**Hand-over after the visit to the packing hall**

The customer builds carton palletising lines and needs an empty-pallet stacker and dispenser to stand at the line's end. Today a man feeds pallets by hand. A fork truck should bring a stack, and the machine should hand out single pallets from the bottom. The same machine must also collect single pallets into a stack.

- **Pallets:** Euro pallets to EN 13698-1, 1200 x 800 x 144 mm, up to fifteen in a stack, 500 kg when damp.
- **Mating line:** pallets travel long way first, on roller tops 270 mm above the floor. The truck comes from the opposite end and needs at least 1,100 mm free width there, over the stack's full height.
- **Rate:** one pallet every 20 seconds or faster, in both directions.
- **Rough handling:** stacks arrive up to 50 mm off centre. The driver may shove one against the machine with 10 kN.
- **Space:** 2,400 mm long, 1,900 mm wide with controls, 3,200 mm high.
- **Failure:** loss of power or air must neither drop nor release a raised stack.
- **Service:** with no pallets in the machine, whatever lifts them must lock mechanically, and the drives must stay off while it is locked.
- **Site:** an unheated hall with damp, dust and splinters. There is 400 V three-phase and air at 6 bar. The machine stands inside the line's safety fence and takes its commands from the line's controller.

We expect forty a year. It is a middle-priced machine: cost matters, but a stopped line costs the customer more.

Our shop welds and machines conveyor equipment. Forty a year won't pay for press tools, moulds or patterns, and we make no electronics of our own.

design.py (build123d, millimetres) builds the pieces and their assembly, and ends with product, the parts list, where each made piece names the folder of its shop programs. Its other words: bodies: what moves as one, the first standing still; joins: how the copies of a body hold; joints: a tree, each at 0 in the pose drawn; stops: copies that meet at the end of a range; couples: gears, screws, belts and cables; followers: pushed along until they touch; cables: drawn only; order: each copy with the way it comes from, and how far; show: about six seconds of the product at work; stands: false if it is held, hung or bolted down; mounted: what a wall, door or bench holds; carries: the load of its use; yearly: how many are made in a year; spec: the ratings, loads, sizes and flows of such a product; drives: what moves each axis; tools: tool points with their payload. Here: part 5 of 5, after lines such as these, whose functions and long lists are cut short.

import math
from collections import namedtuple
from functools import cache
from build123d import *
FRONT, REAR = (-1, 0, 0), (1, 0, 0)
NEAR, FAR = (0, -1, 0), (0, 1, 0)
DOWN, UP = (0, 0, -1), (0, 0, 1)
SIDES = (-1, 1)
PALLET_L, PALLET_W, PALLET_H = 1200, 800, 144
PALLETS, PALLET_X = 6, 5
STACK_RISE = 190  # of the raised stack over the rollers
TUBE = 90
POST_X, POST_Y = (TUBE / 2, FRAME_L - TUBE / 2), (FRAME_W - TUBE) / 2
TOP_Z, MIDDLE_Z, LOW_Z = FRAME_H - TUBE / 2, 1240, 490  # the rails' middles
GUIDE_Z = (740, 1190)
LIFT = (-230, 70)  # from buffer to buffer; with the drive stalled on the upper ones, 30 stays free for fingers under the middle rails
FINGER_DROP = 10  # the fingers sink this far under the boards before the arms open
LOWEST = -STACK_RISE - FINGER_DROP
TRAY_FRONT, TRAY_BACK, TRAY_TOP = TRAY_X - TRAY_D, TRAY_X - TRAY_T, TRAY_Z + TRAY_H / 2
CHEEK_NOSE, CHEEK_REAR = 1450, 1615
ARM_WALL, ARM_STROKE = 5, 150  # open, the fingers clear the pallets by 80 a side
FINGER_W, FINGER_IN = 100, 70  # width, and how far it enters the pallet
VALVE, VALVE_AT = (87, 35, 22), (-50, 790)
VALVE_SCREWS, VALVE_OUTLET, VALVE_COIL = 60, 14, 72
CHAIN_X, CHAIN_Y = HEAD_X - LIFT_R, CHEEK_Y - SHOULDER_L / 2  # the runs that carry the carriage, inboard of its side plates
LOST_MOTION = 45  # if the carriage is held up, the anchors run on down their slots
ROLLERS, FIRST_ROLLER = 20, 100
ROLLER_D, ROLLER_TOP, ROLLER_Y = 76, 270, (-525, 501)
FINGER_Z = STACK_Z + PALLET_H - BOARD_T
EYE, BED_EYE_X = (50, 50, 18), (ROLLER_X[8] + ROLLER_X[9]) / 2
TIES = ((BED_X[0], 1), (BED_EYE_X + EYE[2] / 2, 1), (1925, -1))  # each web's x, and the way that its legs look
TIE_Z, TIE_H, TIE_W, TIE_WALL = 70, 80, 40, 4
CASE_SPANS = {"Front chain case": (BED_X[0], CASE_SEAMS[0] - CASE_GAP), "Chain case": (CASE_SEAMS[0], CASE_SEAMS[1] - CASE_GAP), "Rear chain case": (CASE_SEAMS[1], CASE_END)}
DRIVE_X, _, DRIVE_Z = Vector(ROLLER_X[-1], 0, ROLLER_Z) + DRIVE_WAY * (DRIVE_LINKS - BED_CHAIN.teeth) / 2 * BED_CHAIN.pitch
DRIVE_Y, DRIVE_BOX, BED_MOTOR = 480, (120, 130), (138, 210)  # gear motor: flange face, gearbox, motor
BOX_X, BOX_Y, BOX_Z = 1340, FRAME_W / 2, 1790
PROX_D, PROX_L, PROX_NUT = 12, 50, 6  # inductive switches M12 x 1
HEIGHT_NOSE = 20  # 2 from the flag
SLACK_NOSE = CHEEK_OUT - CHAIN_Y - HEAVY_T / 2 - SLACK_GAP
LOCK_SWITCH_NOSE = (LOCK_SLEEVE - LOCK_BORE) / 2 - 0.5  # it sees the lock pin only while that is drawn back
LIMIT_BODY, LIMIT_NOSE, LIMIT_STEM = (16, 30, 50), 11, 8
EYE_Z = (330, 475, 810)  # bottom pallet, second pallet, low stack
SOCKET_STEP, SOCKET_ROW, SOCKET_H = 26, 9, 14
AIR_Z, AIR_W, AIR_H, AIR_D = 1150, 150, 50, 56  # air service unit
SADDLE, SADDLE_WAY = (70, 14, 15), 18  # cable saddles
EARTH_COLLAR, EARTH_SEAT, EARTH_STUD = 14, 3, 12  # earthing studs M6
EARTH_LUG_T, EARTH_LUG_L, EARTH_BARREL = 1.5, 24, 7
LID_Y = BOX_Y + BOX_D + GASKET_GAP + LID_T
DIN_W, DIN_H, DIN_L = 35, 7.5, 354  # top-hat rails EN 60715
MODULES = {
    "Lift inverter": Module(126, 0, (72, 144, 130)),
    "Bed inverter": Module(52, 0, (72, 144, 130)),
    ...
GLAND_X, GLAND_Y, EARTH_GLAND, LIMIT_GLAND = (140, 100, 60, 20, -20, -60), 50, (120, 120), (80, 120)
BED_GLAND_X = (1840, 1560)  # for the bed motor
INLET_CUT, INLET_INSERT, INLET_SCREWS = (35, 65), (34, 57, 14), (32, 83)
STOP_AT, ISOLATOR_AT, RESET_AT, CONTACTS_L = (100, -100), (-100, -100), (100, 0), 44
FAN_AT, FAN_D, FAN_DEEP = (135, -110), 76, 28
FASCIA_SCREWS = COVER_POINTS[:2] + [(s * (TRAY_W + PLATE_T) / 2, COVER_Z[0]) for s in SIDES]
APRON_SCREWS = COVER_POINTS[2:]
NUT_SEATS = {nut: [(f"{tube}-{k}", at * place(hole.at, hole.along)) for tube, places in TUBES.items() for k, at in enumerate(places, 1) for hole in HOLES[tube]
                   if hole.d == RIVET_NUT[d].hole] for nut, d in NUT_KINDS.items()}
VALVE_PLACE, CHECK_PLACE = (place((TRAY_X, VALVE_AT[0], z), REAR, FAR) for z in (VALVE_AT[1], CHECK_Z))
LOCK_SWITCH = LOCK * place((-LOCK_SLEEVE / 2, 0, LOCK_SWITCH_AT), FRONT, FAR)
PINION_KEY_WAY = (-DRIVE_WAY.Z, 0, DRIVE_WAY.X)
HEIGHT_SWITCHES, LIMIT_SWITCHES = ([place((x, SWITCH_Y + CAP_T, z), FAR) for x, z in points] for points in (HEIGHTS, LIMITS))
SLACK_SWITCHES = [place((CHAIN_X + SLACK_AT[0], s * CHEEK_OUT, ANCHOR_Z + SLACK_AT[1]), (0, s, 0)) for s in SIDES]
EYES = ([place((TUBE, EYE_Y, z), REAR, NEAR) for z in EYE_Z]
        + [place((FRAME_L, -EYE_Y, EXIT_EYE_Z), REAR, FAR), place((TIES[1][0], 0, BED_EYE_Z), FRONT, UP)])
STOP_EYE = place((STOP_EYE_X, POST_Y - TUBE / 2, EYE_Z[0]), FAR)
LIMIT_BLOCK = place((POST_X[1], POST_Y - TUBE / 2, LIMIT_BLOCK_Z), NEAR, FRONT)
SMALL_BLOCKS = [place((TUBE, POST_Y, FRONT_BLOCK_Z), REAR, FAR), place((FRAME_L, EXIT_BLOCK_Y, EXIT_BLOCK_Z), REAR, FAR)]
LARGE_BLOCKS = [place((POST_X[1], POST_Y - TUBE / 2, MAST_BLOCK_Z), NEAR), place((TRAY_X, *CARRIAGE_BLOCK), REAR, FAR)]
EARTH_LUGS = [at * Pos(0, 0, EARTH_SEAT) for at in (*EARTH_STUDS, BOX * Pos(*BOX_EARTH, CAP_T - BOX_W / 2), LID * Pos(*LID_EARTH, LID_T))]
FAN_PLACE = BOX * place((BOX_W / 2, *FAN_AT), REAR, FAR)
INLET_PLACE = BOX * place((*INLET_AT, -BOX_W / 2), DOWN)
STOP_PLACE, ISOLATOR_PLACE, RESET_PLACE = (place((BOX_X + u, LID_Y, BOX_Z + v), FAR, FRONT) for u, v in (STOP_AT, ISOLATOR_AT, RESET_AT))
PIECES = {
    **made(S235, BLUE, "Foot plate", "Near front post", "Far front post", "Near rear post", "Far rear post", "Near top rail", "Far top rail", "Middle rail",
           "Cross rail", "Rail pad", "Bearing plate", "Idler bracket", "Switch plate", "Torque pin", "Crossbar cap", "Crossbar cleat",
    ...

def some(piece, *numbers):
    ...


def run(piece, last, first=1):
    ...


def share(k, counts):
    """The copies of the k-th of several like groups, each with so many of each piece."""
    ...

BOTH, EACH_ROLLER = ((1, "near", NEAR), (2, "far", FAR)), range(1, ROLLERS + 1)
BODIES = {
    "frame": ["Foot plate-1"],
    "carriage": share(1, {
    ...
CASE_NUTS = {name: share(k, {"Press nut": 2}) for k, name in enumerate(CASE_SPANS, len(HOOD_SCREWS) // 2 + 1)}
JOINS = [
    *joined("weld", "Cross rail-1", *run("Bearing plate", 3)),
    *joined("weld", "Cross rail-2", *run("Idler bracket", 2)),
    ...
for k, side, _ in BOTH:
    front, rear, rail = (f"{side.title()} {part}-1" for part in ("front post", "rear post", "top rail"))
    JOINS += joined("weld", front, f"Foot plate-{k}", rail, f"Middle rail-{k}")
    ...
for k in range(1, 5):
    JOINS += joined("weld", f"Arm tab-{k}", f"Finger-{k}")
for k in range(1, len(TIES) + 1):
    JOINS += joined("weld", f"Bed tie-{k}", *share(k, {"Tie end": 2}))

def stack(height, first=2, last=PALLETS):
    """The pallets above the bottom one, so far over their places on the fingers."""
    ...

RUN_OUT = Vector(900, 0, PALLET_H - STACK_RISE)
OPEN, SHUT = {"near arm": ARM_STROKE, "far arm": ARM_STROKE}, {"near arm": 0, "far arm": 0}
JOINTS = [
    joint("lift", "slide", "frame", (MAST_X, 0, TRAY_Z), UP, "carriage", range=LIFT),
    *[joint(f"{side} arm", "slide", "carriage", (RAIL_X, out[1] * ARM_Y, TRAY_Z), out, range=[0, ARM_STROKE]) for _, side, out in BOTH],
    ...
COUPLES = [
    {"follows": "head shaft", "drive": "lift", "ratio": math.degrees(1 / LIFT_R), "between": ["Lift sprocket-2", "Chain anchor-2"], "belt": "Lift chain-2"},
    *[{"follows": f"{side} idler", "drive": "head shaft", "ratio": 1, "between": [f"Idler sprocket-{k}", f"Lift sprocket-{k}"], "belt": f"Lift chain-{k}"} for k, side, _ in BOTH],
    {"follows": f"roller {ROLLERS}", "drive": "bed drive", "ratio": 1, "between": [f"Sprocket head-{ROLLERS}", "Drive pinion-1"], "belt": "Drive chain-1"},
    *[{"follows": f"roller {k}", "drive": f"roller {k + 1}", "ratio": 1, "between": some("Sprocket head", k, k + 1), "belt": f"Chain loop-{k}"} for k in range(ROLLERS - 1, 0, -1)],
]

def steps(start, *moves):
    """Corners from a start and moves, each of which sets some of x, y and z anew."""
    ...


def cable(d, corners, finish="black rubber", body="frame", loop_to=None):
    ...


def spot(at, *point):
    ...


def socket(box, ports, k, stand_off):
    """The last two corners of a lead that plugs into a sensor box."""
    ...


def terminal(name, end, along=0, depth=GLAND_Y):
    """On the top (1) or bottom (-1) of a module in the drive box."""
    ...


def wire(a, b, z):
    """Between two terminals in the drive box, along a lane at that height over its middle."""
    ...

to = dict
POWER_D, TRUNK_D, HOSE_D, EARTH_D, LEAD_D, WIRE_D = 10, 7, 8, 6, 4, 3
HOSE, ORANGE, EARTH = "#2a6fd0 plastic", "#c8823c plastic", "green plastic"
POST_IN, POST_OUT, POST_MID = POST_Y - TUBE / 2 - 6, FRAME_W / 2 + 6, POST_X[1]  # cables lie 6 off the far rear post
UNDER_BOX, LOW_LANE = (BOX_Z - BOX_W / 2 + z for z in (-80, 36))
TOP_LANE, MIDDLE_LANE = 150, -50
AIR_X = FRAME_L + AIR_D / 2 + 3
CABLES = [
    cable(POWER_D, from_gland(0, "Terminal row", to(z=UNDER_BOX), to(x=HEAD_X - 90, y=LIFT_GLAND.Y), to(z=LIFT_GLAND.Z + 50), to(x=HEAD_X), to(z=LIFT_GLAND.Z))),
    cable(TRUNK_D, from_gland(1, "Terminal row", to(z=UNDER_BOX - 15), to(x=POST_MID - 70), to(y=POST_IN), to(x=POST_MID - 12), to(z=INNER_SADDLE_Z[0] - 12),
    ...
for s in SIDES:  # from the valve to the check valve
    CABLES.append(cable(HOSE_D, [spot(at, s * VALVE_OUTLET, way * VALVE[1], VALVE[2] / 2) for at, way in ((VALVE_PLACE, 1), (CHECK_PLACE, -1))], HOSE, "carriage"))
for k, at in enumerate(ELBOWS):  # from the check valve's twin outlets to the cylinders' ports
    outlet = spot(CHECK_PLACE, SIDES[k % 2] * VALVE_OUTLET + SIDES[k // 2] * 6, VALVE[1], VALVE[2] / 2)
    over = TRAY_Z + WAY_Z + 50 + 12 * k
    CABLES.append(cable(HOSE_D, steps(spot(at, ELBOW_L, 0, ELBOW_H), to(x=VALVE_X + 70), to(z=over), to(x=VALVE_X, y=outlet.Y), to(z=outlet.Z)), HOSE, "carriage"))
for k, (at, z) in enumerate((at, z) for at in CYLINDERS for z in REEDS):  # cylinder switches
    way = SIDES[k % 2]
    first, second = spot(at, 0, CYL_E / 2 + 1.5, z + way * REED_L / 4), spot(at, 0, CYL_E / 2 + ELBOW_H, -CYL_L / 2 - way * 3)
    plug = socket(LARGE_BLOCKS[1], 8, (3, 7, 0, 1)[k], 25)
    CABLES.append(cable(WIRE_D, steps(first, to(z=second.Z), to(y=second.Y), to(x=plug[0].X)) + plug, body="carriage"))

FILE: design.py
for s in SIDES:  # the valve coils share a plug
    plug = socket(LARGE_BLOCKS[1], 8, 2, 75 - 5 * s)
    CABLES.append(cable(LEAD_D, steps(spot(VALVE_PLACE, s * VALVE_COIL, VALVE[1], VALVE[2] / 2), to(z=VALVE_AT[1] + VALVE[1] + 20), to(x=plug[0].X)) + plug, body="carriage"))
for k, at in enumerate(HEIGHT_SWITCHES):
    CABLES.append(cable(LEAD_D, [spot(at, 0, 0, PROX_L - HEIGHT_NOSE + z) for z in (0, 40)] + socket(LARGE_BLOCKS[0], 8, k, 60)))
for k, at in enumerate(LIMIT_SWITCHES):
    start, plug = spot(at, 0, 0, LIMIT_BODY[2] + 4), socket(LIMIT_BLOCK, 4, k, 40)
    CABLES.append(cable(LEAD_D, steps(start, to(y=start.Y + 40 - 15 * k), to(z=plug[0].Z)) + plug))
for k, at in enumerate(SLACK_SWITCHES):
    start, plug = spot(at, 0, 0, PROX_L - SLACK_NOSE), socket(LARGE_BLOCKS[1], 8, 5 + k, 65 + 10 * k)
    CABLES.append(cable(LEAD_D, steps(start, to(y=start.Y + SIDES[k] * 25), to(x=CHAIN_X + 40), to(y=SIDES[k] * (CHAIN_Y - 50)), to(x=plug[0].X), to(z=TRAY_TOP), to(y=plug[0].Y))
                        + plug, body="carriage"))
LOCK_PLUG = socket(LARGE_BLOCKS[1], 8, 4, 35)
CABLES.append(cable(LEAD_D, steps(spot(LOCK_SWITCH, 0, 0, PROX_L - LOCK_SWITCH_NOSE), to(x=CHEEK_NOSE - 15), to(y=LOCK_PLUG[0].Y), to(z=GUIDE_Z[1]), to(x=LOCK_PLUG[0].X))
                    + LOCK_PLUG, body="carriage"))
CABLES.append(cable(LEAD_D, steps((AIR_X, POST_Y - AIR_W / 3, AIR_Z + AIR_H), to(z=AIR_Z + AIR_H + 30), to(y=POST_IN - 60)) + socket(LARGE_BLOCKS[0], 8, 6, 35)))
for k, at in enumerate(EYES[:4]):
    plug = socket(SMALL_BLOCKS[k // 3], 4, (0, 2, 3, 1)[k], 20)
    CABLES.append(cable(LEAD_D, [spot(at, -EYE[0] / 2 - SOCKET_H - x, 0, EYE[2] / 2) for x in (0, 18)] + [(plug[0].X, plug[0].Y, at.position.Z + 60)] + plug))
STOP_PLUG = socket(SMALL_BLOCKS[0], 4, 1, 30)
CABLES += [
    cable(LEAD_D, steps(spot(STOP_EYE, 0, 0, TUBE + 2), to(y=POST_OUT + 14), to(y=POST_OUT, z=EYE_Z[1]), to(z=STOP_PLUG[0].Z - 60), to(x=STOP_PLUG[0].X)) + STOP_PLUG),
    cable(TRUNK_D, steps(spot(EYES[4], -EYE[0] / 2 - SOCKET_H, 0, EYE[2] / 2), to(z=TIE_Z - TIE_H / 2), to(y=DRIVE_Y), to(z=TIE_Z + TIE_H), to(x=BED_GLAND_X[1]), to(z=DRIVE_Z),
                        to(y=POST_IN), to(z=LOW_Z + TUBE), to(x=POST_MID + SADDLE_WAY), to(z=AIR_Z + 30)) + socket(LARGE_BLOCKS[0], 8, 7, 25)),
]
INLET_BACK = -INLET_INSERT[2]
CABLES += [  # inside the drive box
    cable(TRUNK_D, steps(spot(INLET_PLACE, 0, 0, INLET_BACK), to(z=LOW_LANE), to(x=BOX_X + ISOLATOR_AT[0] - 10, z=BOX_Z + ISOLATOR_AT[1]), to(y=LID_Y - CONTACTS_L))),
    cable(LEAD_D, steps(spot(INLET_PLACE, -9, 18, INLET_BACK), to(z=LOW_LANE), to(x=terminal("Remote module", -1, -30).X, y=BOX_Y + GLAND_Y),
                        to(z=terminal("Remote module", -1).Z))),  # fieldbus
    cable(LEAD_D, steps(spot(INLET_PLACE, -6, 9, INLET_BACK), to(z=BOX_Z + MIDDLE_LANE + 15), to(x=terminal("Safety relay", -1).X, z=BOX_Z + MIDDLE_LANE + 30),
                        to(z=terminal("Safety relay", -1).Z))),  # the fence's two channels
    *[cable(WIRE_D, steps(spot(at, -10, 0, -CONTACTS_L), to(y=LID_Y - CONTACTS_L - 20), to(z=BOX_Z + MIDDLE_LANE), to(x=end.X, y=end.Y), to(z=end.Z)))
      for at, end in ((ISOLATOR_PLACE, terminal("Circuit breaker", -1)), (STOP_PLACE, terminal("Safety relay", -1, depth=90)),
                      (RESET_PLACE, terminal("Safety relay", -1, depth=100)))],
    *[wire(terminal("Circuit breaker", 1, along), terminal(name, 1), TOP_LANE + along / 2) for name, along in (("Lift inverter", 0), ("Bed inverter", 16), ("Power supply", -16))],
    wire(terminal("Circuit breaker", 1, -16, 30), terminal("Safety contactor", 1, 10, 30), TOP_LANE - 20),
    *[wire(terminal("Safety relay", 1, depth=depth), terminal(name, 1, depth=depth), TOP_LANE) for name, depth in (("Safety contactor", 40), ("Power supply", 70), ("Bed inverter", 85), ("Lift inverter", 100))],
    *[wire(terminal(name, -1, depth=depth), terminal("Terminal row", 1, along, depth), MIDDLE_LANE) for name, along, depth in (("Lift inverter", 20, 44), ("Bed inverter", -50, 44), ("Safety relay", 0, 28))],
    *[wire(terminal(name, -1, depth=depth), terminal("Brake contactor", 1, along, depth), MIDDLE_LANE + 10) for name, along, depth in (
        ("Safety contactor", -10, 24),  # the brake's supply
        ("Lift inverter", 0, 36),  # the coil, from the brake relay
        ("Safety relay", 10, 54))],  # the mirror contact
    *[wire(terminal("Brake contactor", -1, depth=depth), terminal(name, -1, along, depth), LOW_LANE - BOX_Z) for name, along, depth in (
        ("Terminal row", 70, 24),  # on to the brake
        ("Remote module", -15, 34))],
    *[wire(terminal(name, -1, depth=depth), terminal("Remote module", 1, along, depth), MIDDLE_LANE) for name, along, depth in (("Power supply", -10, 36), ("Safety relay", -25, 44), ("Bed inverter", 25, 52), ("Lift inverter", 15, 58))],
    cable(WIRE_D, steps(spot(FAN_PLACE, -FAN_D / 2, FAN_D / 2, -FAN_DEEP), to(x=terminal("Terminal row", 1, 55).X), to(z=BOX_Z + MIDDLE_LANE), to(y=BOX_Y + 40),
                        to(z=terminal("Terminal row", 1).Z))),
    wire(terminal("Terminal row", 1, -80, 36), terminal("Remote module", 1, 35, 36), MIDDLE_LANE),
]
TO_FRAME, FROM_POST, TO_BED, TO_BOX, TO_LID = (spot(at, EARTH_LUG_L, 0, EARTH_SEAT) for at in EARTH_LUGS)
EARTH_BAR = [terminal("Terminal row", -1, along) for along in (-70, -30, 0, EARTH_GLAND[0] - MODULES["Terminal row"].x)]
CABLES += [cable(EARTH_D, corners, EARTH) for corners in (
    steps(spot(INLET_PLACE, 9, 0, INLET_BACK), to(z=LOW_LANE), to(x=EARTH_BAR[0].X, y=BOX_Y + 2 * GLAND_Y), to(y=EARTH_BAR[0].Y), to(z=EARTH_BAR[0].Z)),
    steps(TO_BOX, to(x=EARTH_BAR[1].X), to(y=EARTH_BAR[1].Y, z=LOW_LANE - 10), to(z=EARTH_BAR[1].Z)),
    steps(TO_LID, to(x=TO_LID.X + 30), to(x=EARTH_BAR[2].X, y=BOX_Y + 2 * GLAND_Y, z=LOW_LANE), to(y=EARTH_BAR[2].Y), to(z=EARTH_BAR[2].Z)),
    steps(EARTH_BAR[3], to(z=LOW_LANE), to(y=BOX_Y + EARTH_GLAND[1]), to(z=UNDER_BOX - 25), to(x=TO_FRAME.X), to(y=TO_FRAME.Y), to(z=TO_FRAME.Z)),
    steps(FROM_POST, to(y=TO_BED.Y), to(x=TO_BED.X)))]


# ---------------------------------------------------------------- order of assembly

def put(way, travel, *names):
    return {"put": list(names), "from": list(way), "travel": travel}


def start(*names):
    return {"put": list(names)}


def group(name, *inner):
    return {"group": name, "steps": list(inner)}


def facing(travel, piece, count=2, inward=False):
    """The near half of a piece's copies from one side, and the far half from the other."""
    return [put((0, -out[1] if inward else out[1], 0), travel, *share(k, {piece: count // 2})) for k, _, out in BOTH]


def set_nuts():
    """Each rivet nut goes in along its hole."""
    return [put((round(c) for c in spot(at, 0, 0, -1) - at.position), 30, f"{nut}-{k}")
            for nut, seats in NUT_SEATS.items() for k, (_, at) in enumerate(seats, 1)]


def earthed(k, way):
    return [put(way, 30, f"Earth {piece}-{k}") for piece in ("lug", "nut")]


# The bearing inserts are locked on the head shaft by their own grub screws, each rod coupling is screwed into its arm
# by its flats, and each chain is let down its guard tube, laid on open and closed with connecting links
UCF_PARTS = {"Bearing housing": 1, "Insert outer ring": 1, "Insert inner ring": 1}
ORDER = [
    start(*run("Foot plate", 4)),
    put(UP, 100, "Near front post-1", "Far front post-1", "Near rear post-1", "Far rear post-1"),
    *facing(120, "Middle rail"),
    put(UP, 120, "Near top rail-1", "Far top rail-1"),
    put(REAR, 120, *run("Cross rail", 2)),
    put(UP, 1600, *run("Mast", 2)),
    *[put(out, 120, *some("Rail pad", k, k + 2)) for k, _, out in BOTH],
    put(REAR, 120, *share(1, {"Bearing plate": 3, "Idler bracket": 2, "Buffer plate": 4, "Switch plate": 1})),
    put(UP, 40, *run("Tension lug", 2)),
    put(FAR, 40, "Torque pin-1", "Earth stud-1"),
    put(REAR, 40, "Earth stud-2"),
    *set_nuts(),
    put(FAR, 40, *run("Height switch", 3)),
    *[put(FAR, 40, f"Limit switch-{k}", f"Limit plunger-{k}") for k in (1, 2)],
    put(NEAR, 30, *run("Switch nut", 5)),
    group("carriage", start("Carriage tray-1"), put(FRONT, 120, *run("Rail plate", 2), *run("Cylinder plate", 2)), *facing(40, "Carriage end"),
          put(REAR, 60, *run("Side plate", 2)), put(UP, 150, "Cross member-1", *run("Jack lug", 2), *some("Striker pad", 3, 4)), put(DOWN, 120, *run("Striker pad", 2)),
          put(FRONT, 120, *run("Carriage gusset", 2), *run("Carriage post", 2)), put(UP, 30, *run("Post cap", 2)), put(FAR, 450, "Switch flag-1", "Limit cam-1")),
    {"put": ["@carriage"], "path": [[0, 0, -30], [-500, 0, 0], [0, 0, -420], [0, -1500, 0]]},
    *[put(UP, 1400, f"Guide stud-{k}", f"Guide ring-{k}") for k in range(1, 5)],
    *facing(60, "Guide bolt", 16, inward=True),
    put(UP, 650, "Lock sleeve-1"),
    put(NEAR, 60, *run("Sleeve bolt", 4)),
    put(FAR, 150, "Lock pin-1"),
    put(NEAR, 60, "Lock knob-1"),
    put(UP, 600, "Detent body-1", "Detent ball-1"),
    put(FRONT, 100, "Lock switch-1"),
    *facing(40, "Slack switch"),
    put(UP, 40, *some("Buffer", 1, 2)),
    put(DOWN, 40, *some("Buffer", 3, 4)),
    *[put(FRONT, 120, *run(piece, 2)) for piece in ("Opening stop", "Stop washer", "Stop bolt")],
    put(REAR, 40, *run("Stop nut", 2)),
    put(REAR, 40, *run("Grommet", 6)),
]
for k, side, out in BOTH:
    inward = (0, -out[1], 0)
    ORDER += [
        group(f"{side} cylinder", start(f"Cylinder body-{k}", f"Cylinder rod-{k}"), put(out, 60, f"Rod nut-{k}"),
              put((0, 0, out[1]), 40, *share(k, {"Flow control": 2, "Cylinder switch": 2}))),
        {"put": [f"@{side} cylinder"], "path": [[0, -90 * out[1], 0], [-1600, 0, 0]]},
        put(out, 60, *share(k, {"Cylinder screw": 4, "Rod coupling": 1})),
        group(f"{side} arm", start(f"Arm root-{k}"), put(inward, 40, f"Rod lug-{k}"), put(FRONT, 40, f"Arm beam-{k}"), put(FRONT, 40, f"Arm cap-{k}"),
              put(UP, 320, f"Arm gusset-{k}"), put(out, 40, f"Root rib-{k}"), put(DOWN, 40, *share(k, {"Arm tab": 2})), put(DOWN, 40, *share(k, {"Finger": 2})),
              *[put(REAR, 60, *share(n, {"Slide rail": 1, "Slide runner": 2})) for n in (2 * k - 1, 2 * k)], put(REAR, 60, *share(k, {"Slide screw": 16}))),
        {"put": [f"@{side} arm"], "path": [[0, 20 * out[1], 0], [-200, 0, 0], [0, -100 * out[1], 0], [-1400, 0, 0]]},
    ]
ORDER += [
    *[put(REAR, 60, copy) for copy in run("Slide screw", 60, 33)],  # each arm's lower rail first, then the upper one as the arm is run along it
    put(FRONT, 120, *run("Cover pillar", 8)),
    put(REAR, 60, "Air valve-1", "Check valve-1", "Large sensor box-2"),
    put(REAR, 60, *run("Valve screw", 4), *run("Tray screw", 2)),

    group("head shaft", start("Head shaft-1"), put(NEAR, 200, *share(1, UCF_PARTS)), put(FAR, 560, *share(2, UCF_PARTS)),
          put(FRONT, 60, *run("Sprocket key", 2)), *facing(450, "Lift sprocket"), put(FRONT, 60, *run("Sprocket set screw", 2)),
          put(FAR, 250, *share(3, UCF_PARTS)), put(FRONT, 60, "Gearbox key-1")),
    put(REAR, 200, "@head shaft"),
    *[put(way, 90, *run(piece, last, first)) for piece in ("Bearing washer", "Bearing bolt") for way, last, first in ((FAR, 4, 1), (NEAR, 12, 5))],
    group("lift motor", start("Lift motor-1", "Lift motor shaft-1"), put(FAR, 100, "Torque arm-1"), put(FAR, 100, *run("Torque arm bolt", 4)), put(FAR, 100, "Torque bush-1")),
    put(FAR, 200, "@lift motor"),
    put(FAR, 80, "Shaft bolt-1", "Torque washer-1"),
    put(FAR, 80, "Torque pin bolt-1"),
    put(NEAR, 60, *some("Idler spacer", 1, 4)),
    put(FAR, 60, *some("Idler spacer", 2, 3)),
    *[put(out, 60, f"Idler sprocket-{k}", f"Idler ring-{k}") for k, _, out in BOTH],
    *facing(80, "Idler bolt"), *facing(40, "Idler nut", inward=True),
    *[group(f"{side} guard", start(f"Chain guard-{k}"), put((0, -out[1], 0), 30, *share(k, {"Guard lug": 2})), put(out, 30, *share(k, {"Sprocket guard": 2})), *more)
      for (k, side, out), more in zip(BOTH, ([put(FRONT, 30, "Guard lug-5")], []))],
    *[put(REAR, 220, f"@{side} guard") for _, side, _ in BOTH],
    *facing(60, "Guard screw", 4, inward=True),
    *facing(60, "Chain anchor", inward=True), *facing(60, "Anchor bolt", 4, inward=True),
    {"put": run("Lift chain", 2), "in_place": "wound"},
    *[{"put": [f"Jack {piece}-{k}"], "path": [[0, 0, 70], [0, -80 * out[1], 0], [300, 0, 0]]} for piece in ("nut", "screw") for k, _, out in BOTH],
    put(UP, 40, *run("Jack nut", 4, 3)),
    put(UP, 130, *run("Tension screw", 2)),
]
ON_TIES = ([], [put(FRONT, 30, "Photocell-5"), put(FRONT, 40, *some("Sensor screw", 9, 10))], [put(REAR, 30, "Motor plate-1")])
for k, more in enumerate(ON_TIES, 1):
    ORDER.append(group(f"tie {k}", start(f"Bed tie-{k}"), put(NEAR, 30, f"Tie end-{2 * k - 1}"), put(FAR, 30, f"Tie end-{2 * k}"), *more))
ORDER += [
    *[group(name.lower(), start(f"{name}-1"), put(NEAR, 20, *nuts), *more)
      for (name, nuts), more in zip(CASE_NUTS.items(), ([], [], [put(FAR, 20, "Press nut-13"), put(NEAR, 20, "Case pillar-1")]))],
    group("bed motor", start("Bed motor-1", "Bed motor shaft-1"), put(PINION_KEY_WAY, 40, "Pinion key-1"), put(FAR, 60, "Drive pinion-1"),
          put(PINION_KEY_WAY, 40, "Pinion set screw-1")),
    group("bed", start("Far bed side-1"), put(FAR, 30, "Earth stud-3"), put(NEAR, 20, *run("Press nut", 6)),
          put(FAR, 60, *some("Cable gland", 9, 10)), put(NEAR, 20, *some("Gland nut", 9, 10)),
          *[put(NEAR, 30, f"@tie {k}") for k in range(1, len(TIES) + 1)], put(FAR, 70, *run("Tie bolt", 12, 7)),
          *[{"put": [f"@{name.lower()}"], "path": [[0, -6, 0], [0, 0, 200]]} for name in CASE_SPANS], put(FAR, 60, *run("Chain cover screw", 12, 7)),
          put(FRONT, 60, "Bed end plate-1"), put(FRONT, 30, *run("End plate bolt", 4)), put(REAR, 60, *run("End plate nut", 4)),
          *[put(UP, 100, f"Roller tube-{k}", f"Sprocket head-{k}", f"Roller axle-{k}") for k in EACH_ROLLER],
          put(NEAR, 60, "Near bed side-1"), put(NEAR, 70, *run("Tie bolt", 6)), *facing(80, "Axle bolt", 2 * ROLLERS),
          put(REAR, 220, "@bed motor"), put(FAR, 100, *run("Motor washer", 4)), put(FAR, 120, *run("Motor bolt", 4)),
          {"put": [*run("Chain loop", ROLLERS - 1), "Drive chain-1"], "in_place": "wound"},
          put(UP, 50, "Chain cover-1"), put(REAR, 220, "Drive guard-1"), put(FAR, 60, *run("Chain cover screw", 6)), put(NEAR, 60, "Chain cover screw-13")),
    put(FRONT, 2250, "@bed"),
    put(UP, 100, *run("Bed washer", 4)),
    put(UP, 100, *run("Bed bolt", 4)),
    *earthed(1, FAR), *earthed(2, REAR), *earthed(3, FAR),
]
for k in (1, 2):
    ORDER += [
        group(f"crossbar {k}", start(f"Crossbar-{k}"), put(NEAR, 20, f"Crossbar cap-{2 * k - 1}"), put(FAR, 20, f"Crossbar cap-{2 * k}"), put(REAR, 20, *share(k, {"Crossbar cleat": 2})),
              put(REAR, 60, *share(k, {"Crossbar sleeve": 4}))),
        put(NEAR, 1500, f"@crossbar {k}"),
        group(f"upright {k}", start(f"Upright-{k}"), put(UP, 30, f"Upright horn-{k}"), put(UP, 30, f"Horn cap-{k}"),
              put(DOWN, 30, f"Upright toe-{k}"), put(DOWN, 30, f"Horn cap-{k + 2}"), put(REAR, 80, *share(k, {"Upright boss": 4}))),
    ]
ORDER += [
    put(UP, 120, *run("Cleat washer", 4)),
    put(UP, 120, *run("Cleat bolt", 4)),
    *[put(FRONT, 1450, f"@upright {k}") for k in (1, 2)],
    *[{"put": share(k, {"Upright screw": 4}), "path": [[80, 0, 0], [0, -130 * out[1], 0], [0, 0, 1000]]} for k, _, out in BOTH],
    put(NEAR, 1500, "Fascia-1"),
    {"put": ["Apron-1"], "path": [[0, 0, -325], [0, -1200, 0]]},
    *[{"put": [f"Cover screw-{k}"], "path": [[-30, 0, 0], [0, -y, 0], [-1400, 0, 0]]} for k, (y, _) in enumerate(FASCIA_SCREWS + APRON_SCREWS, 1)],
    put(NEAR, 30, *run("Pipe clamp", 3)),
    put(NEAR, 40, *run("Clamp screw", 3)),
    put(FRONT, 40, *run("Mast clamp", 3), "Guard clamp-1"),
    put(FRONT, 40, *run("Clamp screw", 7, 4)),
    put(FAR, 120, *run("Photocell", 3), "Small sensor box-1"),
    put(REAR, 60, "Photocell-4", "Small sensor box-2", "Air unit-1"),
    put(REAR, 100, *run("Sensor screw", 8), *run("Sensor screw", 14, 11), *run("Air unit screw", 2)),
    put(NEAR, 150, "Stop photocell-1", "Limit box-1", "Large sensor box-1", *run("Cable saddle", 10, 7)),
    put(NEAR, 150, *run("Sensor screw", 18, 15), *run("Saddle screw", 10, 7)),
    put(FAR, 60, *run("Cable saddle", 6), "Drive box-1"),
    put(FAR, 30, *run("Box washer", 4)),
    put(FAR, 250, *run("Saddle screw", 6), *run("Box screw", 4)),
    put(UP, 30, *some("Cable saddle", 11, 12)),
    put(UP, 50, *some("Saddle screw", 11, 12)),
    put(DOWN, 40, *run("Cable gland", 8), "Supply inlet-1"),
    put(UP, 20, *run("Gland nut", 8)),
    *earthed(4, UP),
    *[group(f"rail {k}", start(f"DIN rail-{k}"), *[put(REAR, DIN_L, f"{name}-1") for name in sorted(MODULES, key=MODULES.get) if MODULES[name].rail == k - 1]) for k in (1, 2)],
    *[put(FAR, 250, f"@rail {k}") for k in (1, 2)],
    put(FAR, 250, *run("Rail screw", 4)),
    put(DOWN, 40, *run("Inlet screw", 4)),
    put(REAR, 40, "Filter fan-1"),
    group("lid", start("Box lid-1"), put(FAR, 30, "Outlet filter-1"), put(FAR, 30, "Stop collar-1", "Stop button-1"), put(FAR, 30, "Isolator plate-1", "Isolator knob-1"),
          put(FAR, 30, "Reset collar-1", "Reset key-1"), put(NEAR, 30, "Stop contacts-1", "Isolator contacts-1", "Reset contacts-1", "Lid gasket-1"), *earthed(5, NEAR)),
    put(FAR, 80, "@lid"),
    put(FAR, 30, *run("Lid screw", 4)),
    *[put(UP, 100, copy) for copy in run("Floor anchor", 8)],
    put(FRONT, 100, "Sill-1"),
    put(FRONT, 100, *run("Sill screw", 4)),
    {**put(FRONT, 1300, "Pallet-1"), "aside": {copy: [0, out[1] * ARM_STROKE, 0] for _, side, out in BOTH for copy in BODIES[f"{side} arm"]}},
    *[put(FRONT, 1300, copy) for copy in run("Pallet", PALLETS, 2)],
]

product = {
    "name": "Pallet stacker and dispenser",
    "yearly": 40,
    "pieces": PIECES,
    "bodies": BODIES,
    "joins": JOINS,
    "joints": JOINTS,
    "couples": COUPLES,
    "stops": [*[{"joint": "lift", "at": end, "between": [f"Striker pad-{k}", f"Buffer-{k}"]} for k, end in zip((1, 3), LIFT)],
              *[{"joint": f"{side} anchor", "at": end, "between": [f"Chain anchor-{k}", other]}
                for k, side, _ in BOTH for end, other in ((0, f"Jack screw-{k}"), (LOST_MOTION, f"Anchor bolt-{2 * k}"))],
              *[{"joint": f"{side} arm", "at": ARM_STROKE, "between": [f"Rod lug-{k}", f"Opening stop-{k}"]} for k, side, _ in BOTH]],
    "followers": [{"joint": "detent", "between": ["Detent ball-1", "Lock pin-1"], "toward": -1},
                  *[{"joint": f"{end} limit", "between": [f"Limit plunger-{k}", "Limit cam-1"], "toward": -1} for k, end in enumerate(("lower", "upper"), 1)]],
    # Fully loaded, the lift asks 7 kN, or 595 N m at the head shaft: the brake holds 3.3 times that, and the chains break at 8.3 times.
    "drives": [{"joint": "lift", "by": ["Lift motor-1", "Lift motor shaft-1"], "rated": 10000, "peak": 15000, "speed": 100, "brake": True},
               *[{"joint": f"{side} arm", "by": [f"Cylinder body-{k}", f"Cylinder rod-{k}"], "rated": 2720, "peak": 3010, "speed": 100} for k, side, _ in BOTH],
               {"joint": "bed drive", "by": ["Bed motor-1", "Bed motor shaft-1"], "rated": 48, "peak": 78, "speed": 410}],
    "tools": [{"on": f"Finger-{2 * k}", "at": [PALLET_X + PALLET_L / 2, out[1] * (PALLET_W - FINGER_IN) / 2, FINGER_Z], "payload_kg": 250} for k, _, out in BOTH],
    "cables": CABLES,
    "order": ORDER,
    "show": [
        {"move": {"lift": -STACK_RISE}, "seconds": 1.9},  # the stack is set down
        {"move": {"lift": LOWEST, **stack(FINGER_DROP)}, "seconds": 0.2},
        {"move": OPEN, "seconds": 1.5},
        {"move": {"lift": LOWEST + PALLET_H, **stack(FINGER_DROP - PALLET_H)}, "seconds": 1.5},  # up to the second pallet
        {"move": SHUT, "seconds": 1.5},
        {"move": {"lift": PALLET_H - STACK_RISE, **stack(-PALLET_H)}, "seconds": 0.2},
        {"move": {"lift": 0, "pallet 1": RUN_OUT.length, "bed drive": math.degrees(2 * RUN_OUT.X / ROLLER_D)}, "seconds": 3.4},
    ],
    "carries": [{"on": run("Finger", 4), "newtons": 4900}],
    "spec": {"grams": 762000, "volts": 400, "watts": 1600},
    "stands": False,
    "mounted": run("Foot plate", 4) + run("Floor anchor", 8),
}
